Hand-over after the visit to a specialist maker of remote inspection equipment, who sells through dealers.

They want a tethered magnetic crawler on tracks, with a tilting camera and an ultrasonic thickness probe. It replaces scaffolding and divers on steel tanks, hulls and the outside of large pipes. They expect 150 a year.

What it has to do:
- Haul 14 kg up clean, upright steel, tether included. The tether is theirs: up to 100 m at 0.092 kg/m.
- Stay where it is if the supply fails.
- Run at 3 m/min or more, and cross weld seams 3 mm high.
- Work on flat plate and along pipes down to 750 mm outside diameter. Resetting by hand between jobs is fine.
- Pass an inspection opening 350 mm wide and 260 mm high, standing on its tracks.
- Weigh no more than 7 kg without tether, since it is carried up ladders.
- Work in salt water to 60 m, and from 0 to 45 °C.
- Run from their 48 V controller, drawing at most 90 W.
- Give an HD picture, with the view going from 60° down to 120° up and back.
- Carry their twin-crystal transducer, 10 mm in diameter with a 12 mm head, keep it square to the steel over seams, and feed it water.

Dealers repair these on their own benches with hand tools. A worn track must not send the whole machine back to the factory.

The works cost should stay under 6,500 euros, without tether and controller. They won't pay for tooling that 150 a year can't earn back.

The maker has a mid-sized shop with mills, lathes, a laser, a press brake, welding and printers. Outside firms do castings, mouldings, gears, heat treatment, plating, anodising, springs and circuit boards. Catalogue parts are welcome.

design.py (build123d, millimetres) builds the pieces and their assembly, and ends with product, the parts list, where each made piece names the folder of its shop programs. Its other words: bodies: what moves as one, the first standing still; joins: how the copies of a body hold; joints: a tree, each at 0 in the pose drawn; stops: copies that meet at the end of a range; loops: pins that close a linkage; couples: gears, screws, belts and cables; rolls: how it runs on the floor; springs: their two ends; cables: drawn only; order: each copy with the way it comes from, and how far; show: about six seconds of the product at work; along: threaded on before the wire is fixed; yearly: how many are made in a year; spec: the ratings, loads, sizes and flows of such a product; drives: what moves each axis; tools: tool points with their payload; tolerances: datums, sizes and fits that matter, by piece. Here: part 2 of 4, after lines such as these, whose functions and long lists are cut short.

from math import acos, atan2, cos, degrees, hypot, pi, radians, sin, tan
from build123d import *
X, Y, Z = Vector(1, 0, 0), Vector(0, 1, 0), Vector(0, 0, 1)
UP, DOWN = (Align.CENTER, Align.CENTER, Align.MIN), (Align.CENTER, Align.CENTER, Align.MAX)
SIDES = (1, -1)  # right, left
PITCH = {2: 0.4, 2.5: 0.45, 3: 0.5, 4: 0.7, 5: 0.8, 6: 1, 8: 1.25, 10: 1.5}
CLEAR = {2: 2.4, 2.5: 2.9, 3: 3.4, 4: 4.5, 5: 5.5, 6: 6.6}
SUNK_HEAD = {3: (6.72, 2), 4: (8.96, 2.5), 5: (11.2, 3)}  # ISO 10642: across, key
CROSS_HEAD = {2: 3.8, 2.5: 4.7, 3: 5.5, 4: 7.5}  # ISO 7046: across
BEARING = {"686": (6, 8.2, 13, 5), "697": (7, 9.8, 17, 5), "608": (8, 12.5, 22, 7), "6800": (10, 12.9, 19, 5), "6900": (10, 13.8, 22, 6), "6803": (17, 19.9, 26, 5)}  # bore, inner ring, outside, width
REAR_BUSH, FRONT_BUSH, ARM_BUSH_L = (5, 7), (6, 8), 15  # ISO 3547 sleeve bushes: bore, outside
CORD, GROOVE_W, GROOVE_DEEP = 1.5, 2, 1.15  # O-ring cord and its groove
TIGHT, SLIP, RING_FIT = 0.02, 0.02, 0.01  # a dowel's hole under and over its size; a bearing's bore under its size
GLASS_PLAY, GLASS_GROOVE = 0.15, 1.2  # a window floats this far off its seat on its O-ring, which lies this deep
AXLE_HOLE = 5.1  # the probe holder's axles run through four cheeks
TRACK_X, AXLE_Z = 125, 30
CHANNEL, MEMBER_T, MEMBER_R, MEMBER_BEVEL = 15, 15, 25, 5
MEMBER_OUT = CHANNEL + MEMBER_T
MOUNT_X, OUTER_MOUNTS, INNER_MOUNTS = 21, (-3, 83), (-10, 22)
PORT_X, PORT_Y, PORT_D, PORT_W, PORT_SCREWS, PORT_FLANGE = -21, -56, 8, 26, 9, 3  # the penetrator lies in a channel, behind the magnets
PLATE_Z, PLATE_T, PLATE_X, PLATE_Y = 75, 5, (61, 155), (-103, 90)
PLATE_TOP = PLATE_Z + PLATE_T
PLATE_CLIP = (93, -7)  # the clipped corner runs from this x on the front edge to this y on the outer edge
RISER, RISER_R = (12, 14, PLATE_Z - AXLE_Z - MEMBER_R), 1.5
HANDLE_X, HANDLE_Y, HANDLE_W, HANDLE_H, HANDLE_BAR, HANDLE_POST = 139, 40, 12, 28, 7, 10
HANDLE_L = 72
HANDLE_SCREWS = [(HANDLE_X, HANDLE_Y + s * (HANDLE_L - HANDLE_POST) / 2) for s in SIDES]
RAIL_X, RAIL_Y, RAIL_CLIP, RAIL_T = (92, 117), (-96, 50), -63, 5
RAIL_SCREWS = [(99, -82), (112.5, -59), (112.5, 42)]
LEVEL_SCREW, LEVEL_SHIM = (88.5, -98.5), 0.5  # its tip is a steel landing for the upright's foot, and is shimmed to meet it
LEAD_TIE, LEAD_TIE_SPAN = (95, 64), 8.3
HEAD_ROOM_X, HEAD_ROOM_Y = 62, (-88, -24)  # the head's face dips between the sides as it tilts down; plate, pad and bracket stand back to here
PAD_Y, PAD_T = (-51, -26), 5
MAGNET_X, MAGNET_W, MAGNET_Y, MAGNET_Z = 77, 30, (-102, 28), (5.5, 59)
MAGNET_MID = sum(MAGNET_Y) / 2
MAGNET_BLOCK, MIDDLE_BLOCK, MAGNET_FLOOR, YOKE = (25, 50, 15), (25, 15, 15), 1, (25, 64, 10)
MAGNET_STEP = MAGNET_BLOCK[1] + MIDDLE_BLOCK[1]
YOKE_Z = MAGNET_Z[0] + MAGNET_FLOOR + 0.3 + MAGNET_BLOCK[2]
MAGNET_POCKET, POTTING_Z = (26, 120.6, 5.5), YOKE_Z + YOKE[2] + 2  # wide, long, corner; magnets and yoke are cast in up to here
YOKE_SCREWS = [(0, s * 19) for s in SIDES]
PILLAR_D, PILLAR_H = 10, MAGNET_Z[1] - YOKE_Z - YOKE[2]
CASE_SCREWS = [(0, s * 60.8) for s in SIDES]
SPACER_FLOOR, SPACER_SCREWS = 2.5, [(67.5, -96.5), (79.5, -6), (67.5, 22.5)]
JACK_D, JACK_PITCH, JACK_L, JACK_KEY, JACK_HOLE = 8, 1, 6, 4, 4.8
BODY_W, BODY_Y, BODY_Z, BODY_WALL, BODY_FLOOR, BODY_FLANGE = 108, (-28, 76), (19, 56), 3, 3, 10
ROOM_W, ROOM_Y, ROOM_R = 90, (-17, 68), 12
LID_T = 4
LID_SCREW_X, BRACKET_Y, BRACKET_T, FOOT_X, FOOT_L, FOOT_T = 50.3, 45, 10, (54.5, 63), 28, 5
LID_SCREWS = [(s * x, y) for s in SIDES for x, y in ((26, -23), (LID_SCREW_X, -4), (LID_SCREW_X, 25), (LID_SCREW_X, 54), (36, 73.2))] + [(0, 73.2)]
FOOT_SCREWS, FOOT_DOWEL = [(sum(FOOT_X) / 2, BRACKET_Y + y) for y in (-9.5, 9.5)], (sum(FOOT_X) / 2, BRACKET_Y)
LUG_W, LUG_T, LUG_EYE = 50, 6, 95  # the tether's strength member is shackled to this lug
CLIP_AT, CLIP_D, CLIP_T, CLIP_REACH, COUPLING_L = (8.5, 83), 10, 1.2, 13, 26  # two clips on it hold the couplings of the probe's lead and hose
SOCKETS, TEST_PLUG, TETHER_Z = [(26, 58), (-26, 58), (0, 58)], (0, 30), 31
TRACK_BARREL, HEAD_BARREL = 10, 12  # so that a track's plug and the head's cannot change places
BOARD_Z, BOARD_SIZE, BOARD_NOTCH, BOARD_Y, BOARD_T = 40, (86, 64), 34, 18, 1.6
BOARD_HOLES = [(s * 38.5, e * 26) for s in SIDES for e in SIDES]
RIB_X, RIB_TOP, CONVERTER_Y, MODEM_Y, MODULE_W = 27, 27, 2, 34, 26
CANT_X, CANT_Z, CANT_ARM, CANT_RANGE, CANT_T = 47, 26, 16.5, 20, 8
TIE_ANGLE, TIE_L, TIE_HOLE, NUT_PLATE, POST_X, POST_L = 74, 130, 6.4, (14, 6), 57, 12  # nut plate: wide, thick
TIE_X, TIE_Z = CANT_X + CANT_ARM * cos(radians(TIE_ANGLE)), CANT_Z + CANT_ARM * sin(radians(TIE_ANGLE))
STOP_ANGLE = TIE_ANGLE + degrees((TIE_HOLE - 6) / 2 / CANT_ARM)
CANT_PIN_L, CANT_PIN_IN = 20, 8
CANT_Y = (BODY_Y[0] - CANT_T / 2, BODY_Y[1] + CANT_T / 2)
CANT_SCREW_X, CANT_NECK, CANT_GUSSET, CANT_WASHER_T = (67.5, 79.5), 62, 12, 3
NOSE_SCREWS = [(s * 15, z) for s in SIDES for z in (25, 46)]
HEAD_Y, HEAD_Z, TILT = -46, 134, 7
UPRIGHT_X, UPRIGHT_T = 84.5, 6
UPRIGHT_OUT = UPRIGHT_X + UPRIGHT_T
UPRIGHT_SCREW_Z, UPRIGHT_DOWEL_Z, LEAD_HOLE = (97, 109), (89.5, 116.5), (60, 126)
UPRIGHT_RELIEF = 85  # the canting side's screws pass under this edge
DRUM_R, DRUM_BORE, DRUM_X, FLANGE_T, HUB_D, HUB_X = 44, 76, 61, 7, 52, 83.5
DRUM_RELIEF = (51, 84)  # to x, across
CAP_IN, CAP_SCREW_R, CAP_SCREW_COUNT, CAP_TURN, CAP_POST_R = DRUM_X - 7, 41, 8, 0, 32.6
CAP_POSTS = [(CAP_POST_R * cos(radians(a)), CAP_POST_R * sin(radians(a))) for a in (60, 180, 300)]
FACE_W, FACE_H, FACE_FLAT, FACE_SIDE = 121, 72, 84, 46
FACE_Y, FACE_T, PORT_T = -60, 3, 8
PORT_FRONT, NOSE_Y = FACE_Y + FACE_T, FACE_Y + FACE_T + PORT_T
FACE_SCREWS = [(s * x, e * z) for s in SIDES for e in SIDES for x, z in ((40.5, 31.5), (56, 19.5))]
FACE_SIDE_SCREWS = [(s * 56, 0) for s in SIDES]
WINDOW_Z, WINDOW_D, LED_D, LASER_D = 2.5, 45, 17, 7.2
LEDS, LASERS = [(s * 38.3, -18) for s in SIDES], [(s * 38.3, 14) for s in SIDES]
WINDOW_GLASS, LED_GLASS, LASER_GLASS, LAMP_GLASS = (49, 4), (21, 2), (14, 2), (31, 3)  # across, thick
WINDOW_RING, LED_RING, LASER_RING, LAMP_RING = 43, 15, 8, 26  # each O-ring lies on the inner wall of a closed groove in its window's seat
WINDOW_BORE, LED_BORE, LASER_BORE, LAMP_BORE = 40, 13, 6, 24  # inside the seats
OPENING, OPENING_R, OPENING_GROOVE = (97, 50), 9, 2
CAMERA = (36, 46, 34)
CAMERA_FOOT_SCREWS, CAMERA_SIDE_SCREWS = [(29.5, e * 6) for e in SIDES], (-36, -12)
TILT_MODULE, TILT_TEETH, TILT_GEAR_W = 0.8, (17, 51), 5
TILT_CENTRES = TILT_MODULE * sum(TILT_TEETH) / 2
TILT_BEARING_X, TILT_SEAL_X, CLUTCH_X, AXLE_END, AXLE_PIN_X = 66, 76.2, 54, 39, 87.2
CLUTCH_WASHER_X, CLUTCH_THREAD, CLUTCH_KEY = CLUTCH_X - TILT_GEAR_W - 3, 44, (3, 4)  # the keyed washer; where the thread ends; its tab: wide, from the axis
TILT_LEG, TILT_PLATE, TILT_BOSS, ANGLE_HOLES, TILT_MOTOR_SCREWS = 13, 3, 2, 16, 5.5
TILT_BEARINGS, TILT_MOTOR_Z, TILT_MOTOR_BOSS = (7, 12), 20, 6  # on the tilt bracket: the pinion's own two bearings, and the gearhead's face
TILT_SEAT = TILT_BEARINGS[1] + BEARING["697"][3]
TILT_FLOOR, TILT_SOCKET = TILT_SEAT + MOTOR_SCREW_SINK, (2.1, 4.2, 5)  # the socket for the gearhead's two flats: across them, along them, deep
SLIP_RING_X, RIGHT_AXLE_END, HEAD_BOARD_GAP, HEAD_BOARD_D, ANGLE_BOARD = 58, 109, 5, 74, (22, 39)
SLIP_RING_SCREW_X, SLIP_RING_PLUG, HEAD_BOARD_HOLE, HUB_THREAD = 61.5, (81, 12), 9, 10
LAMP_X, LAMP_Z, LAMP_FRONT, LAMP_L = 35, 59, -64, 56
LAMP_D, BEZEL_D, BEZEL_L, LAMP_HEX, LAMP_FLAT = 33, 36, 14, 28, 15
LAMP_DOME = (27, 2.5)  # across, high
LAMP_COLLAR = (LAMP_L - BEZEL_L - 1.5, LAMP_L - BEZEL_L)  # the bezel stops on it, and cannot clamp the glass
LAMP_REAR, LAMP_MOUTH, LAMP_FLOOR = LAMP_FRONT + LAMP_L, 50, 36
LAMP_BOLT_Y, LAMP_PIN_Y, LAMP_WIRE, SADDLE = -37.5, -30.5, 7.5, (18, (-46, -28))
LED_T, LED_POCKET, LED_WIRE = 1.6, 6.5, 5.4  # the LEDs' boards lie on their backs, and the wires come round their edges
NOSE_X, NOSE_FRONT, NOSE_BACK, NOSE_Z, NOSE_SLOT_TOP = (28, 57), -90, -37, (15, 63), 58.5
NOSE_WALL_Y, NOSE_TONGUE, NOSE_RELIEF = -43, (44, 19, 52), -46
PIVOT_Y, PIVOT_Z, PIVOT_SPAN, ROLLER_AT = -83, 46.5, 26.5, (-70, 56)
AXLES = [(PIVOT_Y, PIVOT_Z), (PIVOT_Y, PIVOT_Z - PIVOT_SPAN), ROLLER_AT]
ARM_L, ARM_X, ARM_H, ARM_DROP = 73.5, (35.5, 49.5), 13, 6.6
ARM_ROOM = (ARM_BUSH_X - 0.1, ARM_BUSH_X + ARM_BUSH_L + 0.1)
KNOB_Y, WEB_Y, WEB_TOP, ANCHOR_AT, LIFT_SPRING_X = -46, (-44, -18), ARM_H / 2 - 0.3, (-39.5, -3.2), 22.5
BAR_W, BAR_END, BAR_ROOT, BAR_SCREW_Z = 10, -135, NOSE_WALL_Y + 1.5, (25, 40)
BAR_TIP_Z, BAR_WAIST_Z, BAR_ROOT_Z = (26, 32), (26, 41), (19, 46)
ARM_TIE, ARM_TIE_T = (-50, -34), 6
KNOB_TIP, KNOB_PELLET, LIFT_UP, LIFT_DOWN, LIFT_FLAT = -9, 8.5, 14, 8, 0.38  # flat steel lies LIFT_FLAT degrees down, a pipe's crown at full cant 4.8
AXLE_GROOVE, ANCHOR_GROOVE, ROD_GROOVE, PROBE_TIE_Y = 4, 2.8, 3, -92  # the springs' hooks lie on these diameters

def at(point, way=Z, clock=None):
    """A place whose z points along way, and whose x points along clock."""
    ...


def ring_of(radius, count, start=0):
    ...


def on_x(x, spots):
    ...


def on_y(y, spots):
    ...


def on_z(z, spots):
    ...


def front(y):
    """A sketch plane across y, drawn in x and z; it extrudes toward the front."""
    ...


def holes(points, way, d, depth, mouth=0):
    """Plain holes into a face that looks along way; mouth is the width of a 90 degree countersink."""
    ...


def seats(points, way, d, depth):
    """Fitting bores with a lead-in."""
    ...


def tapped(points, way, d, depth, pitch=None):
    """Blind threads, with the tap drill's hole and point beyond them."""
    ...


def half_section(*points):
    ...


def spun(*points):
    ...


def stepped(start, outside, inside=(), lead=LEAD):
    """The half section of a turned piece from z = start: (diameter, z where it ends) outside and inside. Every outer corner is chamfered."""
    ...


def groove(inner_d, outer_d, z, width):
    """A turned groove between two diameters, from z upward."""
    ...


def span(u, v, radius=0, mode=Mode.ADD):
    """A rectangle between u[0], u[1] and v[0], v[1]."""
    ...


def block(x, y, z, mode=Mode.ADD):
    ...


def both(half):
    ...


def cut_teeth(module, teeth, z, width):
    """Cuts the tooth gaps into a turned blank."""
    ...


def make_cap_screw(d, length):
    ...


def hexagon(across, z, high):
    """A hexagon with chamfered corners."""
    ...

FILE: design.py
def make_penetrator():
    """A potted flange penetrator. It goes in without turning, and its lead leaves along +x."""
    with BuildPart() as penetrator:
        with BuildSketch():
            SlotOverall(PORT_W - 1, PORT_D + 6, rotation=90)
        extrude(amount=PORT_FLANGE)
        revolve(stepped(PORT_X + CHANNEL - 2, [(PORT_D, 0), (11, MEMBER_OUT + PORT_X)], lead=0.5), Axis.Z)
        with Locations(at((0, 0, 5), X)):
            Cylinder(3.5, 12, align=UP)
        holes([(0, y, PORT_FLANGE) for y in both(PORT_SCREWS)], Z, CLEAR[3], PORT_FLANGE)
    return penetrator.part


# ================================================================ side plates and magnets
def make_side_plate():
    """The right plate; turned over, it is the left one."""
    (inner, outer), (near, far) = PLATE_X, PLATE_Y
    with BuildPart() as plate:
        with BuildSketch() as outline:
            Polygon((inner, near), (PLATE_CLIP[0], near), (outer, PLATE_CLIP[1]), (outer, far), (inner, far), align=None)
            fillet(outline.vertices(), 3)
            for x, y in (((inner - 10, 84), (34, 60)), ((95, 115), (-52, -19)), ((95, 115), (-1, 13)), ((67, 88), (2, 15)), ((107, 131), (53, 82))):  # lightening
                span(x, y, 5, Mode.SUBTRACT)
            span((inner - 10, HEAD_ROOM_X), HEAD_ROOM_Y, 5, Mode.SUBTRACT)
        extrude(amount=PLATE_T / 2, both=True)
        top = PLATE_T / 2
        holes(on_z(top, [(TRACK_X + MOUNT_X, y) for y in OUTER_MOUNTS] + [(TRACK_X - MOUNT_X, y) for y in INNER_MOUNTS]), Z, CLEAR[5], PLATE_T)
        holes(on_z(top, HANDLE_SCREWS + RAIL_SCREWS + [(x, y) for x in CANT_SCREW_X for y in CANT_Y]), Z, CLEAR[4], PLATE_T)
        holes(on_z(top, SPACER_SCREWS), Z, JACK_HOLE, PLATE_T)
        holes(on_z(top, [LEVEL_SCREW]), Z, 4, PLATE_T)
        holes([(LEAD_TIE[0] + x, LEAD_TIE[1], top) for x in both(LEAD_TIE_SPAN / 2)], Z, CLEAR[4], PLATE_T)
    return plate.part


def make_rail(side):
    """Stiffens the side plate and takes accessories."""
    with BuildPart() as rail:
        with BuildSketch() as outline:
            Polygon((RAIL_X[0], RAIL_Y[0] - 4), (RAIL_X[1], RAIL_CLIP), (RAIL_X[1], RAIL_Y[1]), (RAIL_X[0], RAIL_Y[1]), align=None)
            fillet(outline.vertices(), 2)
        extrude(amount=RAIL_T)
        with BuildSketch():  # hollow beneath
            for y in ((-53, -17), (-3, 15)):
                span((RAIL_X[0] + 2, RAIL_X[1] - 2), y, 4.5)
            span((RAIL_X[0] + 2, 108), (29, RAIL_Y[1] - 2), 4.5)
        extrude(amount=RAIL_T - 1.5, mode=Mode.SUBTRACT)
        holes(on_z(RAIL_T, RAIL_SCREWS), Z, 4, RAIL_T)
        holes(on_z(RAIL_T, [(TRACK_X - MOUNT_X, y) for y in INNER_MOUNTS]), Z, CLEAR[5], RAIL_T, SUNK_HEAD[5][0])
        if side < 0:
            mirror(about=Plane.YZ, mode=Mode.REPLACE)
    return rail.part


def make_handle():
    with BuildPart() as handle:
        with BuildSketch(Plane.YZ) as outline:
            span(both(HANDLE_L / 2), (0, HANDLE_H))
            fillet(outline.vertices().group_by(Axis.Y)[-1], 3)
            span(both(HANDLE_L / 2 - HANDLE_POST), (-10, HANDLE_H - HANDLE_BAR), 4.5, Mode.SUBTRACT)
        extrude(amount=HANDLE_W / 2, both=True)
        tapped([(0, y - HANDLE_Y, 0) for _, y in HANDLE_SCREWS], -Z, 4, 8.5)
    return handle.part


def make_riser():
    with BuildPart() as riser:
        with BuildSketch():
            RectangleRounded(*RISER[:2], RISER_R)
        extrude(amount=RISER[2])
        holes([(0, 0, RISER[2])], Z, CLEAR[5], RISER[2])
    return riser.part


def make_clamp_pad():
    """Flush with the side plate's relief, and centred on its screw so that it fits either way up"""
    with BuildPart() as pad:
        with BuildSketch():
            span(both(CANT_SCREW_X[0] - HEAD_ROOM_X), [y - CANT_Y[0] for y in PAD_Y], 2)
        extrude(amount=PAD_T)
        holes([(0, 0, PAD_T)], Z, CLEAR[4], PAD_T)
    return pad.part


def magnet_pocket():
    """The corners run on past the row of magnets, so that its square ends go in."""
    wide, long, corner = MAGNET_POCKET
    Rectangle(wide - 2 * corner, MAGNET_STEP + MAGNET_BLOCK[1] + 0.6)
    with Locations(*[(x, 0) for x in both(wide / 2 - corner)]):
        SlotOverall(long, 2 * corner, rotation=90)


def make_magnet_housing():
    """The right one; turned half round, it is the left one."""
    high = MAGNET_Z[1] - MAGNET_Z[0]
    with BuildPart() as housing:
        with BuildSketch():
            RectangleRounded(MAGNET_W, MAGNET_Y[1] - MAGNET_Y[0], 3)
        extrude(amount=high)
        chamfer(housing.faces().sort_by(Axis.Z)[0].edges(), 1)
        with BuildSketch(Plane.XY.offset(MAGNET_FLOOR)):
            magnet_pocket()
        extrude(amount=high, mode=Mode.SUBTRACT)
        holes([(x - MAGNET_X, y - MAGNET_MID, high) for x, y in SPACER_SCREWS[::2]], Z, 5.6, 5)  # for the spacer screws' tips
        block((-MAGNET_W, 0), both(CANT_Y[0] - MAGNET_MID + CANT_T / 2 + 0.5), (CANT_NECK - CANT_GUSSET - MAGNET_Z[0], high), Mode.SUBTRACT)  # passes the cant bracket
        holes([(MAGNET_W / 2, y, POTTING_Z + 2.5 - MAGNET_Z[0]) for y in both(48)], X, 4, 3)  # drains
        tapped(on_z(high, CASE_SCREWS), Z, 3, 14.5)
    return housing.part


def make_magnet(size=MAGNET_BLOCK):
    with BuildPart() as magnet:
        Box(*size, align=DOWN)
        chamfer(magnet.edges().filter_by(Axis.Z), 1)
    return magnet.part


def make_yoke():
    with BuildPart() as yoke:
        Box(*YOKE, align=UP)
        holes(on_z(YOKE[2], YOKE_SCREWS), Z, 6, YOKE[2])
    return yoke.part


def make_yoke_pillar():
    """Its stud ends under the potting and its own thread is blind, so no water reaches the yoke."""
    with BuildPart() as pillar:
        revolve(stepped(-8, [(6, -1.8), (4.6, 0), (PILLAR_D, PILLAR_H)]), Axis.Z)
        holes([(0, 0, PILLAR_H)], Z, 5, 11)
        holes([(0, 0, PILLAR_H)], Z, 5 - PITCH[5], 13)
        holes([(PILLAR_D / 2, 0, 8)], X, 3, PILLAR_D)  # for a tommy bar
    return pillar.part


def make_potting():
    floor = MAGNET_Z[0] + MAGNET_FLOOR
    with BuildPart() as potting:
        with BuildSketch(Plane.XY.offset(floor)):
            magnet_pocket()
        extrude(amount=POTTING_Z - floor)
        with Locations(*[(0, y, YOKE_Z) for y in both(MAGNET_STEP / 2)]):
            add(make_magnet(), mode=Mode.SUBTRACT)
        with Locations((0, 0, YOKE_Z)):
            add(make_magnet(MIDDLE_BLOCK), mode=Mode.SUBTRACT)
            Box(*YOKE, align=UP, mode=Mode.SUBTRACT)
        holes(on_z(POTTING_Z, YOKE_SCREWS), Z, PILLAR_D, POTTING_Z - YOKE_Z)
    return potting.part


def make_magnet_spacer(side):
    high, half = PLATE_Z - MAGNET_Z[1], (MAGNET_Y[1] - MAGNET_Y[0]) / 2
    notch = [CANT_Y[0] - MAGNET_MID + e * (CANT_T / 2 + 0.5) for e in (-1, 1)]
    with BuildPart() as spacer:
        with BuildSketch():
            RectangleRounded(MAGNET_W, 2 * half, 3)
        extrude(amount=high)
        with BuildSketch(Plane.XY.offset(SPACER_FLOOR)):
            span((-MAGNET_W, MAGNET_W / 2 - 2), notch, 4.2)
            for bay in ((-53.5, notch[0] - 2), (notch[1] + 2, 25.5), (36.5, 53.5)):
                span(both(MAGNET_W / 2 - 2), bay, 4.5)
        extrude(amount=high, mode=Mode.SUBTRACT)
        with BuildSketch():  # passes the cant bracket's gusset
            span((-MAGNET_W, 0), notch, 4.2)
        extrude(amount=SPACER_FLOOR, mode=Mode.SUBTRACT)
        with BuildSketch(Plane.XY.offset(high)):  # room for the level screw's head
            span((LEVEL_SCREW[0] - MAGNET_X - 4.5, MAGNET_W), (-half - 10, LEVEL_SCREW[1] - MAGNET_MID + 4.5), 4.2)
        extrude(amount=-5, mode=Mode.SUBTRACT)
        holes(on_z(high, YOKE_SCREWS), Z, CLEAR[5], high)
        holes(on_z(high, CASE_SCREWS), Z, CLEAR[3], high)
        holes(on_z(high, CASE_SCREWS), Z, 6.2, high - SPACER_FLOOR)
        jacks = [(x - MAGNET_X, y - MAGNET_MID, high) for x, y in SPACER_SCREWS]
        tapped(jacks, Z, JACK_D, JACK_L + 1.5 * JACK_PITCH, JACK_PITCH)
        holes(jacks, Z, 4, high)
        if side < 0:
            mirror(about=Plane.YZ, mode=Mode.REPLACE)
    return spacer.part


def make_cant_bracket():
    """Swings on its pin."""
    play = degrees((CLEAR[6] - 6) / 2 / CANT_ARM)
    with BuildPart() as bracket:
        with BuildSketch(Plane.XZ) as outline:
            neck, top, wall, end = CANT_NECK - CANT_Z, PLATE_Z - CANT_Z, PLATE_X[0] - CANT_X, UPRIGHT_X - CANT_X - 0.5
            inner = HEAD_ROOM_X - CANT_X
            Polygon((-6, -7), (6, -7), (wall, 10), (wall, neck - CANT_GUSSET), (wall + CANT_GUSSET, neck), (end, neck), (end, top), (inner, top), (inner, 43.5), (5, 40), (-10, 22), (-10, 10), align=None)
            fillet([v for v in outline.vertices() if v.Y < top and v.X < end], 3)
            SlotArc(Edge.make_circle(CANT_ARM, start_angle=STOP_ANGLE + play, end_angle=STOP_ANGLE + CANT_RANGE - play), CLEAR[6], mode=Mode.SUBTRACT)
        extrude(amount=CANT_T / 2, both=True)
        holes([(0, -CANT_T / 2, 0)], -Y, 6.03, CANT_T)
        tapped([(CANT_SCREW_X[0] - CANT_X, 0, top)], Z, 4, 12.2)
        holes([(CANT_SCREW_X[1] - CANT_X, 0, top)], Z, 4, top - neck)
    return bracket.part


def make_nut_plate():
    """The tie screw's nut. It hangs on the cant pin, so it needs no spanner."""
    wide, thick = NUT_PLATE
    with BuildPart() as plate:
        with BuildSketch():
            with Locations((CANT_ARM / 2, 0)):
                SlotCenterToCenter(CANT_ARM, wide)
        extrude(amount=thick)
        holes([(0, 0, thick)], Z, TIE_HOLE, thick)
        holes([(CANT_ARM, 0, thick)], Z, 6, thick)
    return plate.part


# ================================================================ chassis
def make_chassis():
    (near, far), (low, top) = BODY_Y, BODY_Z
    with BuildPart() as body:
        with BuildSketch(Plane.XY.offset(low)) as outline:  # with the corner posts, the pads of the upright brackets, and the tether's lug
            wall, pad = BODY_W / 2, [BRACKET_Y + y for y in both(FOOT_L / 2)]
            corners = [(POST_X, near, 1), (POST_X, near + POST_L, 1), (wall, near + POST_L + 6, 5.2), (wall, pad[0], 5.2), (FOOT_X[1], pad[0], 2), (FOOT_X[1], pad[1], 2), (POST_X, far - POST_L + 3, 5.2),
                       (POST_X, far, 1), (LUG_W / 2, far, 5.2), (LUG_W / 2, LUG_EYE - 6, 5.2), (7, LUG_EYE + 9, 5.2)]  # x, y, radius
            Polygon(*[(s * x, y) for s in SIDES for x, y, _ in corners[::s]], align=None)
            for x, y, radius in corners:
                fillet([v for v in outline.vertices() if hypot(abs(v.X) - x, v.Y - y) < 0.01], radius)
        extrude(amount=top - low)
        block(both(BODY_W / 2), (far, LUG_EYE + 9), (low, top - LUG_T), Mode.SUBTRACT)
        holes([(0, LUG_EYE, top)], Z, 9, LUG_T)
        holes([(x, CLIP_AT[1], top) for x in both(CLIP_AT[0])], Z, 4, LUG_T)
        with BuildSketch(Plane.XY.offset(low)):  # the side walls step in under the flange
            for s in SIDES:
                span((s * (ROOM_W / 2 + BODY_WALL), s * BODY_W), (near + POST_L, far - POST_L), 5.5)
                span((s * POST_X, s * BODY_W), BODY_Y)
                span((s * 20, s * 41), (near - 10, ROOM_Y[0] - BODY_WALL), 5.5)
                span((s * 14, s * 41), (ROOM_Y[1] + BODY_WALL, far + 10), 5.5)
            span(both(10), (near - 10, ROOM_Y[0] - BODY_WALL), 5.5)
        extrude(amount=top - low - BODY_FLANGE, mode=Mode.SUBTRACT)
        for s in SIDES:  # the posts stand out round the tie screws only
            block((s * wall, s * POST_X), BODY_Y, (low, round(TIE_Z) - 6), Mode.SUBTRACT)
        with BuildSketch(Plane.XY.offset(BOARD_Z)):
            span(both(ROOM_W / 2), ROOM_Y, ROOM_R)
        extrude(amount=top - BOARD_Z, mode=Mode.SUBTRACT)
        with BuildSketch(Plane.XY.offset(RIB_TOP)):  # leaves the board's lugs
            span(both(35), ROOM_Y, 5.5)
            span(both(ROOM_W / 2), (BOARD_Y - 21, BOARD_Y + 21), 5.5)
        extrude(amount=BOARD_Z - RIB_TOP, mode=Mode.SUBTRACT)
        with BuildSketch(Plane.XY.offset(low + BODY_FLOOR)):  # behind the lugs and ribs the room has its full size
            span(both(35), (MODEM_Y + 8, ROOM_Y[1]), 5.5)
            span(both(ROOM_W / 2), (BOARD_Y + 31, far), 5.5)
            span(both(ROOM_W / 2), ROOM_Y, ROOM_R, Mode.INTERSECT)
        extrude(amount=BOARD_Z - low - BODY_FLOOR, mode=Mode.SUBTRACT)
        with BuildSketch(Plane.XY.offset(low + BODY_FLOOR)):  # leaves the modem's ribs, and a seat that takes the heat of the converter's whole baseplate
            span(both(RIB_X - 3.5), (CONVERTER_Y + MODULE_W / 2 + 2, ROOM_Y[1]), 5.5)
            for s in SIDES:
                span((s * (RIB_X + 3.5), s * ROOM_W / 2), (BOARD_Y - 21, BOARD_Y + 21), 5.5)
        extrude(amount=RIB_TOP - low - BODY_FLOOR, mode=Mode.SUBTRACT)
        with BuildSketch(Plane.XY.offset(low)):  # the seat is hollow beneath
            span(both(RIB_X - 4.5), (ROOM_Y[0], CONVERTER_Y + MODULE_W / 2 + 2 - BODY_WALL), 5.5)
            span(both(ROOM_W / 2 - BODY_WALL), (ROOM_Y[0], BOARD_Y - 21 - BODY_WALL), 5.2)
        extrude(amount=RIB_TOP - low - BODY_FLOOR, mode=Mode.SUBTRACT)
        tapped([(x, BOARD_Y + y, BOARD_Z) for x, y in BOARD_HOLES], Z, 3, 5.5)
        tapped([(s * RIB_X, y, RIB_TOP) for s in SIDES for y in (CONVERTER_Y, MODEM_Y)], Z, 3, 4.8)
        with BuildSketch(Plane.XY.offset(top)):
            for grow, mode in ((0.9 + GROOVE_W, Mode.ADD), (0.9, Mode.SUBTRACT)):
                span(both(ROOM_W / 2 + grow), (ROOM_Y[0] - grow, ROOM_Y[1] + grow), ROOM_R + grow, mode)
        extrude(amount=-GROOVE_DEEP, mode=Mode.SUBTRACT)
        tapped(on_z(top, LID_SCREWS), Z, 3, 7)
        holes([(s * x, y, top) for s in SIDES for x, y in FOOT_SCREWS], Z, 4, BODY_FLANGE)
        seats([(s * FOOT_DOWEL[0], FOOT_DOWEL[1], top) for s in SIDES], Z, 4 - TIGHT, BODY_FLANGE)
        for y, way in ((near, -Y), (far, Y)):
            seats([(x, y, CANT_Z) for x in both(CANT_X)], way, 6 - TIGHT, CANT_PIN_IN + 0.5)
            holes([(x, y, TIE_Z) for x in both(TIE_X)], way, TIE_HOLE, POST_L + 6)
        tapped(on_y(near, NOSE_SCREWS), -Y, 4, 7.1)
        holes([(0, far, TETHER_Z)], Y, 16, far - ROOM_Y[1])  # M16 x 1.5
    return body.part


def make_lid():
    with BuildPart() as lid:
        with BuildSketch():
            span(both(BODY_W / 2), BODY_Y, 2)
        extrude(amount=LID_T)
        holes(on_z(LID_T, LID_SCREWS), Z, CLEAR[3], LID_T)
        holes(on_z(LID_T, SOCKETS), Z, 12, LID_T)  # M12 x 1
        holes(on_z(LID_T, [TEST_PLUG]), Z, 6, LID_T)
    return lid.part


def make_p_clip():
    """Origin under its screw; the loop lies toward +x."""
    outside = CLIP_D / 2 + CLIP_T
    with BuildPart() as clip:
        with BuildSketch(Plane.XZ):
            span((-5, CLIP_REACH), (0, 2 * CLIP_T))
            with Locations((CLIP_REACH, outside)):
                Circle(outside)
                Circle(CLIP_D / 2, mode=Mode.SUBTRACT)
        extrude(amount=5, both=True)
        holes([(0, 0, 2 * CLIP_T)], Z, 4.4, 2 * CLIP_T)
    return clip.part


def make_coupling():
    """An in-line socket; the tether's lead or hose plugs into its end at z = COUPLING_L."""
    with BuildPart() as coupling:
        revolve(stepped(0, [(CLIP_D, 14), (CLIP_D - 1.5, 16), (CLIP_D + 1, COUPLING_L)], [(0, 18), (6, COUPLING_L)], lead=0.5), Axis.Z)
    return coupling.part


def make_module(width, high):
    """A potted electronics module with a screw ear at each end."""
    with BuildPart() as module:
        Box(2 * RIB_X + 8, width, 2, align=UP)
        Box(2 * RIB_X - 8, width, high, align=UP)
        holes([(s * RIB_X, 0, 2) for s in SIDES], Z, CLEAR[3], 2)
    return module.part


def make_drive_board():
    with BuildPart() as board:
        with BuildSketch():
            RectangleRounded(*BOARD_SIZE, 10)
            for s in SIDES:  # the modules' leads come up here
                span((s * BOARD_NOTCH, s * BOARD_SIZE[0]), both(9), 2, Mode.SUBTRACT)
        extrude(amount=BOARD_T)
        holes(on_z(BOARD_T, BOARD_HOLES), Z, 3.2, BOARD_T)
    return board.part


def make_socket(thread, stem, across, barrel):
    """A bulkhead socket: its thread below z = 0, then hexagon and keyed barrel."""
    with BuildPart() as socket:
        revolve(stepped(-stem, [(thread, 2), (barrel, 12)]), Axis.Z)
        add(hexagon(across, 0, 4))
        holes([(0, 0, -stem)], -Z, thread - 5, 4)
        holes([(0, 0, 12)], Z, barrel - 3, 5)
        block((barrel / 2 - 2.5, barrel / 2 - 1), both(0.7), (7, 12))
    return socket.part


def make_hub_socket():
    """Its round flange seals on the axle's end, and passes through the axle's nut."""
    with BuildPart() as socket:
        revolve(stepped(-8, [(HUB_THREAD, 0), (14, 4), (HEAD_BARREL, 12)], [(5, -4), (0, 7), (HEAD_BARREL - 3, 12)]), Axis.Z)
        for s in SIDES:
            block(both(7), (s * 6, s * 7), (1.5, 4), Mode.SUBTRACT)
        block((HEAD_BARREL / 2 - 2.5, HEAD_BARREL / 2 - 1), both(0.7), (7, 12))
    return socket.part


def make_straight_plug(d, length, barrel, skirt, boot=()):
    with BuildPart() as plug:
        revolve(stepped(0.3, [(d, length), *boot], lead=1), Axis.Z)
        holes([(0, 0, 0)], -Z, barrel, 12)
        holes([(0, 0, 0)], -Z, skirt, 4.3)
    return plug.part


def make_angled_plug():
    with BuildPart() as plug:
        revolve(stepped(4.3, [(14, 13), (12, 24)], lead=1), Axis.Z)
        with Locations(at((0, 0, 19), X)):
            Cylinder(4, 14, align=UP)
        holes([(0, 0, 4)], -Z, TRACK_BARREL, 8)
    return plug.part


def make_upright():
    with BuildPart() as upright:
        with BuildSketch() as outline:
            foot = PLATE_TOP + LEVEL_SHIM
            Polygon((-101, foot), (-52, foot), (-44, UPRIGHT_RELIEF), (50, UPRIGHT_RELIEF), (70, 112), (70, 136), (-28, 148), (-76, 148), (-101, 132), align=None)
            fillet([v for v in outline.vertices() if v.Y > foot], 3)
            with BuildSketch(mode=Mode.SUBTRACT) as window:
                Polygon((-42, 93), (36, 93), (36, 132), (-29, 140), (-29, 117), (-42, 110), align=None)
                fillet(window.vertices(), 6)
            span((LEAD_HOLE[0], 80), [LEAD_HOLE[1] + z for z in both(3.1)], mode=Mode.SUBTRACT)  # the finished head lead is laid in here
            with Locations((HEAD_Y, HEAD_Z - 7.5)):  # notch for the left axle's pin
                SlotOverall(7, 3.1, rotation=90, mode=Mode.SUBTRACT)
        extrude(amount=UPRIGHT_T)
        holes([(HEAD_Y, HEAD_Z, UPRIGHT_T)], Z, 16, UPRIGHT_T)
        holes([(BRACKET_Y, z, UPRIGHT_T) for z in UPRIGHT_SCREW_Z], Z, CLEAR[4], UPRIGHT_T)
        holes([(BRACKET_Y, z, UPRIGHT_T) for z in UPRIGHT_DOWEL_Z], Z, 4 - TIGHT, UPRIGHT_T)
        holes([(*LEAD_HOLE, UPRIGHT_T)], Z, 8.4, UPRIGHT_T)
    return upright.part


def make_upright_bracket():
    """Carries an upright from the chassis, beside the lid and clear of the canting side plate."""
    foot, back, low, top = BODY_Z[1], UPRIGHT_X - 11.5, UPRIGHT_RELIEF - 1, UPRIGHT_DOWEL_Z[1] + 5.5
    with BuildPart() as bracket:
        with BuildSketch(Plane.XZ) as outline:
            Polygon((FOOT_X[0], foot), (FOOT_X[1], foot), (FOOT_X[1], 75), (back - 2, low), (UPRIGHT_X, low), (UPRIGHT_X, top), (back, top), (back, 102), (FOOT_X[0], 80), align=None)
            fillet([v for v in outline.vertices() if v.Y > foot and v.X < UPRIGHT_X], 3.5)
        extrude(amount=BRACKET_T / 2, both=True)
        block(FOOT_X, both(FOOT_L / 2), (foot, foot + FOOT_T))
        holes([(x, y - BRACKET_Y, foot + FOOT_T) for x, y in FOOT_SCREWS], Z, CLEAR[4], FOOT_T)
        seats([(FOOT_DOWEL[0], 0, foot)], -Z, 4 + SLIP, 5.5)
        tapped([(UPRIGHT_X, 0, z) for z in UPRIGHT_SCREW_Z], X, 4, 7.2)
        seats([(UPRIGHT_X, 0, z) for z in UPRIGHT_DOWEL_Z], X, 4 + SLIP, 7)
        holes([(UPRIGHT_X, 0, z) for z in UPRIGHT_DOWEL_Z], X, 2.5, UPRIGHT_X - FOOT_X[0])  # for a punch
    return bracket.part


def make_cable_post():
    """An accessory's cable may be tied here."""
    with BuildPart() as post:
        revolve(stepped(-UPRIGHT_T - 6, [(8, -2), (6.4, 0), (12, 34)], lead=0.8), Axis.Z)
    return post.part


def make_grommet(bore, hole, panel, split=False):
    with BuildPart() as grommet:
        revolve(stepped(-1.5, [(hole + 2.6, 0), (hole, panel), (hole + 2.6, panel + 1.5)], [(bore, panel + 1.5)], lead=0), Axis.Z)
        if split:
            block((-hole, 0), both(0.1), (-1.5, panel + 1.5), Mode.SUBTRACT)
    return grommet.part


def make_cable_tie():
    with BuildPart() as tie:
        with BuildSketch():
            Circle(14.9)
            span((13, 18), both(2.5), 0.5)
            span((17, 27), (0.5, 1.5))
            Circle(13.86, mode=Mode.SUBTRACT)
        extrude(amount=2.5)
    return tie.part


def make_lead_tie():
    """Hangs a track's lead under the side plate, clear of the belt."""
    half = 2.3
    with BuildPart() as tie:
        with BuildSketch(Plane.XZ):
            span(both(half + 1), (-2 * half - 1.2, PLATE_T + 1), 1)
            span((-1, half + 1), (PLATE_T + 0.5, PLATE_T + 4), 0.5)
            span(both(half), (-2 * half - 0.2, PLATE_T), mode=Mode.SUBTRACT)
        extrude(amount=1.25, both=True)
    return tie.part


# ================================================================ camera head
def face_outline(mode=Mode.ADD, reach=1):
    """reach: how far the slanted sides run, as a share of their length."""
    corners = [(FACE_W / 2, FACE_SIDE / 2), ((FACE_W + reach * (FACE_FLAT - FACE_W)) / 2, (FACE_SIDE + reach * (FACE_H - FACE_SIDE)) / 2)]
    corners += [(-x, z) for x, z in corners[::-1]]
    Polygon(*corners, *[(-x, -z) for x, z in corners], align=None, mode=mode)

def make_head_housing():
    with BuildPart() as housing:
        with BuildSketch(Plane.YZ) as outline:
            Circle(DRUM_R)
            span((NOSE_Y, 0), both(FACE_H / 2))
            fillet([v for v in outline.vertices() if NOSE_Y < v.X < 0], 10.5)
        extrude(amount=DRUM_X, both=True)
        with BuildSketch(front(0)):
            Rectangle(3 * DRUM_X, 3 * DRUM_R)
            face_outline(Mode.SUBTRACT, reach=2)
        extrude(amount=-NOSE_Y, mode=Mode.SUBTRACT)
        Cylinder(DRUM_R, 2 * DRUM_X, rotation=(0, 90, 0))
        holes([(DRUM_X, 0, 0)], X, DRUM_BORE, 2 * DRUM_X)
        holes([(DRUM_RELIEF[0], 0, 0)], X, DRUM_RELIEF[1], 2 * DRUM_RELIEF[0])  # the wall is thinned between the caps' seats
        with BuildSketch(front(NOSE_Y)):
            RectangleRounded(*OPENING, OPENING_R)
        extrude(amount=NOSE_Y, mode=Mode.SUBTRACT)
        with BuildSketch(front(NOSE_Y)):
            for grow, mode in ((OPENING_GROOVE + GROOVE_W / 2, Mode.ADD), (OPENING_GROOVE - GROOVE_W / 2, Mode.SUBTRACT)):
                RectangleRounded(OPENING[0] + 2 * grow, OPENING[1] + 2 * grow, OPENING_R + grow, mode=mode)
        extrude(amount=-GROOVE_DEEP, mode=Mode.SUBTRACT)
        tapped(on_y(NOSE_Y, FACE_SCREWS), -Y, 4, 6.3)
        tapped(on_y(NOSE_Y, FACE_SIDE_SCREWS), -Y, 3, 6.2)
        for s in SIDES:
            holes([(s * DRUM_X, 0, 0)], X * s, DRUM_BORE, 1, DRUM_BORE + 1.2)
            tapped(on_x(s * DRUM_X, ring_of(CAP_SCREW_R, CAP_SCREW_COUNT, CAP_TURN)), X * s, 3, 7)
            seats([(s * LAMP_X, LAMP_PIN_Y, FACE_H / 2)], Z, 3 + SLIP, 3)
            holes([(s * LAMP_X, LAMP_BOLT_Y, FACE_H / 2)], Z, CLEAR[5], FACE_H / 2 - OPENING[1] / 2 + 1)
            holes([(s * LAMP_X, LAMP_BOLT_Y, -FACE_H / 2)], -Z, 6, FACE_H / 2 - OPENING[1] / 2 + 1)  # test port; the lamp bolt's driver goes through it
    return housing.part


def make_end_cap():
    flange = DRUM_X + FLANGE_T
    with BuildPart() as cap:
        revolve(stepped(CAP_IN, [(DRUM_BORE - 0.06, DRUM_X), (2 * DRUM_R, flange), (HUB_D, HUB_X)],
                        [(58, TILT_BEARING_X - 1.5), (23, TILT_BEARING_X), (26 - RING_FIT, TILT_BEARING_X + 5), (32, TILT_SEAL_X), (35, HUB_X)], lead=0.5), Axis.Z)
        groove(73.6, DRUM_BORE, CAP_IN + 2.5, GROOVE_W)
        with BuildSketch(Plane.XY.offset(CAP_IN)):  # lightening between the posts
            with PolarLocations(0, len(CAP_POSTS)):
                SlotArc(Edge.make_circle(29.5, start_angle=-41, end_angle=41), 11)
        extrude(amount=TILT_BEARING_X - 1.5 - CAP_IN, mode=Mode.SUBTRACT)
        with BuildSketch(Plane.XY.offset(flange)):
            with PolarLocations(CAP_SCREW_R + 3, CAP_SCREW_COUNT, CAP_TURN):
                SlotCenterToCenter(6, 6.4)
        extrude(amount=-3, mode=Mode.SUBTRACT)
        holes(on_z(flange, ring_of(CAP_SCREW_R, CAP_SCREW_COUNT, CAP_TURN)), Z, CLEAR[3], FLANGE_T)
        tapped(on_z(CAP_IN, CAP_POSTS), -Z, 3, 6.5)
        holes(on_z(TILT_BEARING_X - 1.5, ring_of(21.7, 16)), -Z, 5.5, 15)  # lighten the hub
    return cap.part


def make_faceplate():
    with BuildPart() as plate:
        with BuildSketch(front(0)):
            face_outline()
        extrude(amount=-FACE_T)
        seats([(0, 0, WINDOW_Z)], -Y, WINDOW_D - 0.6, FACE_T)
        holes(on_y(0, LEDS), -Y, LED_D - 1, FACE_T, LED_D)
        holes(on_y(0, LASERS), -Y, LASER_D - 1.2, FACE_T, LASER_D)
        holes(on_y(0, FACE_SCREWS), -Y, CLEAR[4], FACE_T, CROSS_HEAD[4] + 0.4)
        holes(on_y(0, FACE_SIDE_SCREWS), -Y, CLEAR[3], FACE_T, CROSS_HEAD[3] + 0.4)
    return plate.part


def make_port_plate():
    """Backs every window against the water's pressure."""
    with BuildPart() as plate:
        with BuildSketch(front(0)):
            face_outline()
        extrude(amount=-PORT_T)
        holes(on_y(0, FACE_SCREWS), -Y, CLEAR[4], PORT_T)
        holes(on_y(0, FACE_SIDE_SCREWS), -Y, CLEAR[3], PORT_T)
        for spots, (d, thick), ring, bore, deep in (([(0, WINDOW_Z)], WINDOW_GLASS, WINDOW_RING, WINDOW_BORE, PORT_T), (LEDS, LED_GLASS, LED_RING, LED_BORE, LED_POCKET),
                                                    (LASERS, LASER_GLASS, LASER_RING, LASER_BORE, PORT_T)):
            holes(on_y(0, spots), -Y, d + 0.3, thick + GLASS_PLAY)
            holes(on_y(0, spots), -Y, bore, deep)
            with Locations(*[at(p, Y) for p in on_y(0, spots)]):
                groove(ring, ring + 2 * GROOVE_W, thick, GLASS_GROOVE)
        holes([(x + u, LED_POCKET, z) for x, z in LEDS for u in both(LED_WIRE)], -Y, 2, PORT_T)
        with BuildSketch(front(0)):  # lightening
            for s in SIDES:
                span((s * 19, s * 35), (22.5, 33.5), 4.5)
                span((s * 35, s * 51), (-5.5, 5), 4.5)
            span(both(27), (-33.5, -24), 4.5)
        extrude(amount=-4.5, mode=Mode.SUBTRACT)
        tapped([(s * x, PORT_T, WINDOW_Z + z) for s in SIDES for x, z in CAMERA_FOOT_SCREWS], Y, 3, 4.8)
    return plate.part


def make_camera():
    """A zoom block with its encoder board beneath; origin on the lens axis in the port plate's back."""
    wide, long, high = CAMERA
    with BuildPart() as camera:
        block(both(wide / 2), (6, 6 + long), both(high / 2))
        block(both(wide / 2 - 2), (10, 4 + long), (-high / 2 - 6, -high / 2))
        with Locations(at((0, 6, 0), -Y)):
            add(spun((0, 0), (16.5, 0), (16.5, 3), (19, 3), (19, 9.5), (17, 9.5), (16, 8.5), (13.5, 8.5), (12.5, 7), (0, 7)))
        for s in SIDES:
            holes([(s * wide / 2, y - NOSE_Y, 0) for y in CAMERA_SIDE_SCREWS], X * s, 2.5, 4)
    return camera.part


def make_camera_lens():
    with BuildPart() as lens:
        with BuildSketch(Plane.XZ):
            with BuildLine():
                Polyline((0, 2.2), (0, 0), (12.4, 0), (12.4, 0.4))
                TangentArc((0, 2.2), (12.4, 0.4), tangent=(1, 0))
            make_face()
        revolve(axis=Axis.Z)
    return lens.part


def make_camera_bracket():
    x = CAMERA[0] / 2
    with BuildPart() as bracket:
        with BuildSketch() as outline:
            Polygon((x + 2, 0), (x + 16, 0), (x + 16, 4), (x + 5, 4), (x + 5, 8), (x + 3, 10), (x + 3, 42), (x, 42), (x, 5), (x + 2, 3.5), align=None)
            fillet([v for v in outline.vertices() if (v.X, v.Y) in ((x + 5, 4), (x + 3, 10), (x + 2, 3.5))], 2.6)
        extrude(amount=10, both=True)
        holes([(u, 4, z) for u, z in CAMERA_FOOT_SCREWS], Y, CLEAR[3], 4)
        holes([(x + 3, y - NOSE_Y, 0) for y in CAMERA_SIDE_SCREWS], X, CLEAR[2.5], 3)
    return bracket.part


def make_led(board_d, notches, first):
    """A power LED on its metal board, shining along +z. A notch in the rim passes each wire to its pad."""
    with BuildPart() as led:
        with BuildSketch():
            Circle(board_d / 2)
            with PolarLocations(board_d / 2, notches, first):
                Circle(0.11 * board_d, mode=Mode.SUBTRACT)
        extrude(amount=-LED_T)
        revolve(half_section((0, 0), (3.2, 0), (3.2, 1.4), (2.2, 2.2), (0, 2.6)), Axis.Z)
    return led.part


def make_reflector(d, high):
    """Stands on a narrow foot round the emitter, clear of the solder pads."""
    with BuildPart() as reflector:
        revolve(half_section((3.3, 0), (3.9, 0), (3.9, 1.2), (d / 2, high - 0.5), (d / 2, high), (d / 2 - 0.6, high), (3.3, 1.5)), Axis.Z)
    return reflector.part


def make_left_axle():
    """Fixed in the left upright; it carries the tilt gear and its clutch."""
    with BuildPart() as axle:
        revolve(stepped(AXLE_END, [(10, CLUTCH_THREAD), (8.9, CLUTCH_THREAD + 1.3), (10, CLUTCH_X), (16.99, TILT_BEARING_X + 5), (20, UPRIGHT_X), (15.97, UPRIGHT_OUT - 0.5), (8, UPRIGHT_OUT + 2), (10, UPRIGHT_OUT + 10)],
                        [(6.05, AXLE_END + 2.5), (5, TILT_SEAL_X), (0, UPRIGHT_OUT + 10)]), Axis.Z)
        holes([(8, 0, AXLE_PIN_X)], X, 3 - TIGHT, 7)
        with BuildSketch(Plane.YZ.offset(CLUTCH_KEY[1] - 0.2)):  # for the clutch washer's tab
            span(both(CLUTCH_KEY[0] / 2 + 0.1), (AXLE_END - 5, CLUTCH_WASHER_X + 2.8), 1.5)
        extrude(amount=2, mode=Mode.SUBTRACT)
    return axle.part


def make_clutch_washer():
    """Keyed to the axle, so that the tilt gear slips on both friction washers and never works on the nut."""
    with BuildPart() as washer:
        with BuildSketch():
            Circle(10)
            Circle(5.1, mode=Mode.SUBTRACT)
            span((CLUTCH_KEY[1], 6), both(CLUTCH_KEY[0] / 2))
        extrude(amount=1)
    return washer.part


def make_right_axle():
    """Fixed in the right upright; the slip ring sits in its inner end and the socket (M10 x 0.75) in its outer."""
    with BuildPart() as axle:
        revolve(stepped(SLIP_RING_X, [(16.99, TILT_BEARING_X + 5), (20, UPRIGHT_X), (15.97, UPRIGHT_OUT - 3), (14, UPRIGHT_OUT + 1), (16, RIGHT_AXLE_END)],
                        [(12.5, UPRIGHT_X - 2), (HUB_THREAD - 0.75, RIGHT_AXLE_END - 10), (HUB_THREAD, RIGHT_AXLE_END)]), Axis.Z)
        holes([(8.5, 0, SLIP_RING_SCREW_X)], X, 3, 4)
    return axle.part


def make_head_knob():
    with BuildPart() as knob:
        revolve(stepped(0, [(19, 16.5)], lead=0.8), Axis.Z)
        holes([(0, 0, 0)], -Z, 10, 11.5)
        holes([(0, 0, 0)], -Z, 9, 13.8)  # M10 x 1
    return knob.part


def make_tilt_gear():
    with BuildPart() as gear:
        revolve(stepped(0, [(TILT_MODULE * (TILT_TEETH[1] + 2), TILT_GEAR_W)], [(10.05, TILT_GEAR_W)]), Axis.Z)
        cut_teeth(TILT_MODULE, TILT_TEETH[1], 0, TILT_GEAR_W)
    return gear.part


def make_tilt_pinion():
    """Its hub runs in two bearings. The socket floats on the gearhead's two flats, which give it torque only."""
    collar, end = TILT_BEARINGS[0] - 1, TILT_SEAT - 1.1
    with BuildPart() as gear:
        revolve(stepped(0, [(TILT_MODULE * (TILT_TEETH[0] + 2), TILT_GEAR_W), (9.5, collar), (BEARING["697"][0] + RING_FIT, end)]), Axis.Z)
        cut_teeth(TILT_MODULE, TILT_TEETH[0], 0, TILT_GEAR_W)
        with BuildSketch(Plane.XY.offset(end)):
            RectangleRounded(*TILT_SOCKET[:2], 0.8)
        extrude(amount=-TILT_SOCKET[2], mode=Mode.SUBTRACT)
    return gear.part


def make_disc_spring():
    with BuildPart() as spring:
        revolve(half_section((5.1, 0.4), (10, 0), (10, 0.8), (5.1, 1.2)), Axis.Z)
    return spring.part


def make_tilt_bracket():
    """Stands on the left end cap and holds the tilt motor, the pinion's bearings and the angle board."""
    top, seat = TILT_LEG + TILT_PLATE, BEARING["697"][2]
    mouth = [(TILT_CENTRES, 0, TILT_BEARINGS[0])]
    with BuildPart() as bracket:
        with BuildSketch(Plane.XY.offset(TILT_LEG)):
            Circle(DRUM_BORE / 2 - 0.6)
            Circle(12, mode=Mode.SUBTRACT)
            with PolarLocations(25, 2, 130, 200):
                Circle(9.5, mode=Mode.SUBTRACT)
        extrude(amount=TILT_PLATE)
        with Locations(*on_z(0, CAP_POSTS)):
            Cylinder(3.6, TILT_LEG, align=UP)
        with Locations(*[(0, e * ANGLE_HOLES, top) for e in SIDES]):
            Cylinder(3, TILT_BOSS, align=UP)
        with Locations(*mouth):
            Cylinder(seat / 2 + 1.5, TILT_MOTOR_Z - TILT_BEARINGS[0], align=UP)
        holes(on_z(top, CAP_POSTS), Z, CLEAR[3], top)
        holes([(0, e * ANGLE_HOLES, top + TILT_BOSS) for e in SIDES], Z, 2.5, TILT_PLATE + TILT_BOSS)
        seats(mouth, -Z, seat - RING_FIT, TILT_SEAT - TILT_BEARINGS[0])
        holes(mouth, -Z, seat - 2, TILT_FLOOR - TILT_BEARINGS[0])
        holes(mouth, -Z, TILT_MOTOR_BOSS, TILT_MOTOR_Z)
        holes([(TILT_CENTRES, e * TILT_MOTOR_SCREWS, TILT_FLOOR) for e in SIDES], -Z, CLEAR[2], TILT_PLATE, CROSS_HEAD[2])
    return bracket.part


def make_angle_board():
    with BuildPart() as board:
        with BuildSketch():
            RectangleRounded(*ANGLE_BOARD, 3)
        extrude(amount=BOARD_T)
        holes([(0, e * ANGLE_HOLES, BOARD_T) for e in SIDES], Z, 2.7, BOARD_T)
    return board.part


def make_head_board():
    with BuildPart() as board:
        Cylinder(HEAD_BOARD_D / 2, BOARD_T, align=UP)
        holes(on_z(BOARD_T, CAP_POSTS), Z, 3.2, BOARD_T)
        holes([(0, 0, BOARD_T)], Z, HEAD_BOARD_HOLE, BOARD_T)
    return board.part


def make_slip_ring_case():
    with BuildPart() as case:
        revolve(stepped(-2, [(16, 0), (12.45, 18)], [(6.1, 12), (0, 18)], lead=0), Axis.Z)
    return case.part


def make_lamp_blank():
    """The lamp's body as it leaves the lathe."""
    with BuildPart() as blank:
        revolve(stepped(0, [(32, 10), (LAMP_D, LAMP_COLLAR[0]), (BEZEL_D, LAMP_COLLAR[1]), (31.4, LAMP_COLLAR[1] + 2), (LAMP_D, LAMP_MOUTH)], [(24, 19), (0, LAMP_MOUTH)]), Axis.Z)  # M33 x 1 at the mouth
        holes([(0, 0, LAMP_MOUTH)], Z, LAMP_BORE, LAMP_MOUTH - LAMP_FLOOR)
    return blank.part


def make_lamp_body():
    """From the hexagon at z = 0 to the mouth; -y is down."""
    with BuildPart() as body:
        add(make_lamp_blank())
        groove(LAMP_RING, LAMP_RING + 2 * GROOVE_W, LAMP_MOUTH + GLASS_PLAY - GLASS_GROOVE, GLASS_GROOVE)
        with BuildSketch():
            Circle(LAMP_D)
            RegularPolygon(LAMP_HEX / 2, 6, major_radius=False, mode=Mode.SUBTRACT)
        extrude(amount=10, mode=Mode.SUBTRACT)
        block(both(LAMP_D), (-LAMP_D, -LAMP_FLAT), (10, LAMP_COLLAR[0]), Mode.SUBTRACT)
        tapped([(0, -LAMP_FLAT, LAMP_REAR - LAMP_BOLT_Y)], -Y, 5, 9.5)
        seats([(0, -LAMP_FLAT, LAMP_REAR - LAMP_PIN_Y)], -Y, 3 + SLIP, 4.5)
        holes([(0, -LAMP_WIRE, LAMP_FLOOR)], Z, 5.5, LAMP_FLOOR - LAMP_REAR + LAMP_BOLT_Y)  # from the bolt's tip to a notch of the LED's board
        holes([(x, 4.5, 19) for x in both(5.3)], -Z, 9, 11.5)  # lightening
    return body.part


def make_lamp_bezel():
    lens = LAMP_MOUTH - LAMP_L + BEZEL_L
    with BuildPart() as bezel:
        revolve(stepped(0, [(BEZEL_D, BEZEL_L)], [(LAMP_D, lens + 0.5), (LAMP_GLASS[0] + 0.3, lens + LAMP_GLASS[1] + GLASS_PLAY), (28.6, BEZEL_L)]), Axis.Z)  # M33 x 1
        groove(LAMP_D - 1, LAMP_D + 0.3, lens - 1.5, 2)
    return bezel.part


def make_lamp_lens():
    """Plano-convex, with a flat rim under the bezel."""
    (d, rim), (across, rise) = LAMP_GLASS, LAMP_DOME
    with BuildPart() as lens:
        with BuildSketch(Plane.XZ):
            with BuildLine():
                Polyline((0, rim + rise), (0, 0), (d / 2, 0), (d / 2, rim), (across / 2, rim))
                TangentArc((0, rim + rise), (across / 2, rim), tangent=(1, 0))
            make_face()
        revolve(axis=Axis.Z)
    return lens.part


def make_lamp_saddle():
    high = LAMP_Z - LAMP_FLAT - FACE_H / 2
    with BuildPart() as saddle:
        with BuildSketch():
            span(both(SADDLE[0] / 2), SADDLE[1], 2)
        extrude(amount=high)
        holes([(0, LAMP_PIN_Y, high)], Z, 3 - TIGHT, high)
        holes([(0, LAMP_BOLT_Y, high)], Z, CLEAR[5], high)
        holes([(0, LAMP_BOLT_Y, high)], Z, 5 + 2 * GROOVE_W, GROOVE_DEEP)
        holes([(0, LAMP_BOLT_Y, 0)], -Z, 5 + 2 * GROOVE_W, GROOVE_DEEP)
    return saddle.part


def make_hollow_bolt():
    with BuildPart() as bolt:
        add(make_cap_screw(5, 25))
        holes([(0, 0, 5)], Z, 2.2, 30)
    return bolt.part


# ================================================================ probe holder
def make_nose_frame():
    wide, low, top = NOSE_TONGUE
    with BuildPart() as nose:
        for s in SIDES:
            block([s * x for x in NOSE_X], (NOSE_FRONT, NOSE_BACK), NOSE_Z)
        block(both(NOSE_X[0]), (NOSE_WALL_Y, NOSE_BACK), (low, top))
        block(both(wide / 2), (NOSE_BACK, BODY_Y[0]), (low, top))
        for s in SIDES:
            block([s * x for x in ARM_ROOM], (NOSE_FRONT, NOSE_BACK), (NOSE_Z[0], NOSE_SLOT_TOP), Mode.SUBTRACT)
        with BuildSketch(Plane.YZ):  # the blocks are cut away behind the pivots
            span((PIVOT_Y + 8, NOSE_WALL_Y - 5), (5, 49), 6)
        extrude(amount=NOSE_X[1], both=True, mode=Mode.SUBTRACT)
        with BuildSketch(Plane.YZ.offset(ARM_X[1]), Plane.YZ.offset(-ARM_X[1] - 10)):
            span((PIVOT_Y + 8, NOSE_BACK + 10), (5, 49), 6)
        extrude(amount=10, mode=Mode.SUBTRACT)
        for s in SIDES:  # room for the nut plates
            block((s * ARM_ROOM[0], s * NOSE_X[1]), (NOSE_RELIEF, NOSE_BACK), NOSE_Z, Mode.SUBTRACT)
        for x, z in ((both(wide), (33, 42.5)), (both(10), (33, top))):  # the tongue bears on the chassis round its screws only
            block(x, (NOSE_BACK, BODY_Y[0]), z, Mode.SUBTRACT)
        holes(on_x(NOSE_X[1], AXLES), X, AXLE_HOLE, 2 * NOSE_X[1])
        holes(on_y(NOSE_WALL_Y, NOSE_SCREWS), -Y, CLEAR[4], BODY_Y[0] - NOSE_WALL_Y)
        holes(on_y(NOSE_WALL_Y, NOSE_SCREWS), -Y, 7.6, BODY_Y[0] - NOSE_WALL_Y - 10)
        holes([(0, BODY_Y[0], z) for z in BAR_SCREW_Z], Y, CLEAR[5], BODY_Y[0] - NOSE_WALL_Y)
        holes([(0, BODY_Y[0], BAR_SCREW_Z[0])], Y, 9, BODY_Y[0] - NOSE_BACK)
        with BuildSketch(front(NOSE_WALL_Y)):  # the stop bar bears up against this pocket's ledge
            span(both(BAR_W / 2 + 3.2), (low - 5, BAR_ROOT_Z[1]), 3.1)
        extrude(amount=NOSE_WALL_Y - BAR_ROOT, mode=Mode.SUBTRACT)
    return nose.part


def make_stop_bar():
    """The height knob stands on its tip, and the lower arm meets it from beneath. It deepens toward its root, which two screws hold one above the other."""
    stations = [(BAR_END, BAR_TIP_Z), (-123, BAR_TIP_Z), (-98, BAR_WAIST_Z), (-80, BAR_WAIST_Z), (-52, BAR_ROOT_Z), (BAR_ROOT, BAR_ROOT_Z)]
    with BuildPart() as bar:
        with BuildSketch(Plane.YZ) as outline:
            Polygon(*[(y, z[0]) for y, z in stations[:1] + stations[3:]], *[(y, z[1]) for y, z in stations[::-1]], align=None)
            fillet([v for v in outline.vertices() if BAR_END < v.X < BAR_ROOT], 6)
        extrude(amount=BAR_W / 2, both=True)
        tapped([(0, BAR_ROOT, z) for z in BAR_SCREW_Z], Y, 5, 12.7)
    return bar.part


def make_pivot_axle():
    end = NOSE_X[1] + 0.1
    with BuildPart() as axle:
        revolve(stepped(-end - 1.8, [(4.97, end + 1.8)]), Axis.Z)
        for z in (end, -end - 0.8):
            groove(4, 6, z, 0.8)  # DIN 6799
    return axle.part


def make_spring_axle():
    """The lower arm's axle; the lift springs hook into it."""
    with BuildPart() as axle:
        add(make_pivot_axle())
        for x in both(LIFT_SPRING_X):
            groove(AXLE_GROOVE, 6, x - 0.65, 1.3)
    return axle.part


def make_probe_tie():
    """Keeps the probe's lead and hose beside the stop bar, clear of the arms."""
    low, top = BAR_WAIST_Z
    with BuildPart() as tie:
        with BuildSketch(Plane.XZ):
            span(both(BAR_W / 2 + 5.4), (low - 1, top + 1), 4)
            span(both(2), (low - 4, low - 0.5), 0.5)
            span(both(BAR_W / 2 + 4.4), BAR_WAIST_Z, 3, Mode.SUBTRACT)
        extrude(amount=1.25, both=True)
    return tie.part


def make_cable_roller():
    with BuildPart() as roller:
        half = NOSE_X[0] - 0.3
        revolve(stepped(-half, [(9, -25), (16, 25), (9, half)], [(AXLE_HOLE + 0.1, half)], lead=0.6), Axis.Z)
        for z in (-14.5, 5):
            groove(12, 17, z, 9.5)
    return roller.part


def arm_rails():
    """The two rails of an arm, from the rear pivot at the origin along -y."""
    half, tip = ARM_H / 2, -ARM_L - 7
    with BuildPart() as rails:
        with BuildSketch(Plane.YZ.offset(ARM_X[0]), Plane.YZ.offset(-ARM_X[1])):
            Polygon((0, -half), (0, half), (tip + 4, half), (tip, half - 4), (tip, 4 - half), (tip + 4, -half), align=None)
            Circle(half)
        extrude(amount=ARM_X[1] - ARM_X[0])
        with BuildSketch(Plane.XY.offset(-half)):  # hollow beneath
            for s in SIDES:
                for y in ((-67, -44), (-35, -7)):
                    span((s * (ARM_X[0] + 2), s * (ARM_X[1] - 2)), y, 4.5)
        extrude(amount=ARM_H - 2, mode=Mode.SUBTRACT)
        for s in SIDES:
            for y, (_, outside) in ((0, REAR_BUSH), (-ARM_L, FRONT_BUSH)):
                seats([(s * ARM_X[1], y, 0)], X * s, outside - TIGHT, ARM_X[1] - ARM_X[0])
    return rails.part


def make_upper_arm():
    with BuildPart() as arm:
        add(arm_rails())
        with BuildSketch(Plane.XY.offset(WEB_TOP)) as web:
            span(both(ARM_X[0] + 1), (WEB_Y[0] - 12, WEB_Y[1] + 6))
            span(both(ARM_X[0]), (WEB_Y[0] - 30, WEB_Y[0]), 8, Mode.SUBTRACT)
            span(both(ARM_X[0]), (WEB_Y[1], WEB_Y[1] + 30), 3.2, Mode.SUBTRACT)
            span(both(12), (KNOB_Y - 13, KNOB_Y + 13), 9)
            span(both(13), (WEB_Y[1] - 20, WEB_Y[1] + 7), 12)
            fillet([v for v in web.vertices() if abs(v.X) < 14 and min(abs(v.Y - y) for y in WEB_Y) < 0.01], 4.5)
        extrude(amount=-WEB_TOP)
        with BuildSketch():  # hollow beneath
            for s in SIDES:
                span((s * 12, s * (ARM_X[0] - 2)), (WEB_Y[0] + 4, WEB_Y[1] - 4), 4.5)
        extrude(amount=WEB_TOP - 2, mode=Mode.SUBTRACT)
        holes([(0, KNOB_Y, WEB_TOP)], Z, 6, WEB_TOP)
        for s in SIDES:
            holes([(s * ARM_X[1], *ANCHOR_AT)], X * s, 4, ARM_X[1] - ARM_X[0])
    return arm.part


def make_lower_arm():
    with BuildPart() as arm:
        add(arm_rails())
        with BuildSketch(Plane.XY.offset(-ARM_H / 2)):  # this tie meets the stop bar at full lift
            near, far = ARM_TIE
            span(both(ARM_X[0] + 1), (near - 5, far + 5))
            for y in ((near - 20, near), (far, far + 20)):
                span(both(ARM_X[0]), y, 4.5, Mode.SUBTRACT)
        extrude(amount=ARM_TIE_T)
    return arm.part


def make_spring_anchor():
    with BuildPart() as pin:
        revolve(stepped(LIFT_SPRING_X - 2.5, [(4, ARM_X[0] - 2), (6, ARM_X[0]), (4.03, ARM_X[1] - 1)]), Axis.Z)
        groove(ANCHOR_GROOVE, 5, LIFT_SPRING_X - 0.65, 1.3)
    return pin.part


def make_pivot_sleeve():
    length = ARM_ROOM[1] - ARM_ROOM[0]
    with BuildPart() as sleeve:
        revolve(stepped(0, [(5.95, length)], [(4.1, length)], lead=0.2), Axis.Z)
    return sleeve.part


def make_knob(d, high, neck, collar, thread, length):
    """A knurled screw with its tip at z = 0."""
    with BuildPart() as knob:
        revolve(stepped(0, [(thread, length - 2), (thread - 1.4 * PITCH[thread], length), *([(neck, length + collar)] if collar else []), (d, length + collar + high)], lead=0.6), Axis.Z)
    return knob.part


def make_height_knob():
    with BuildPart() as knob:
        add(make_knob(21, 7, 10, 2.5, 6, 19.5))
        holes([(3, 0, KNOB_PELLET)], X, 3, 3)  # a pellet here drags in the thread and keeps the setting
    return knob.part
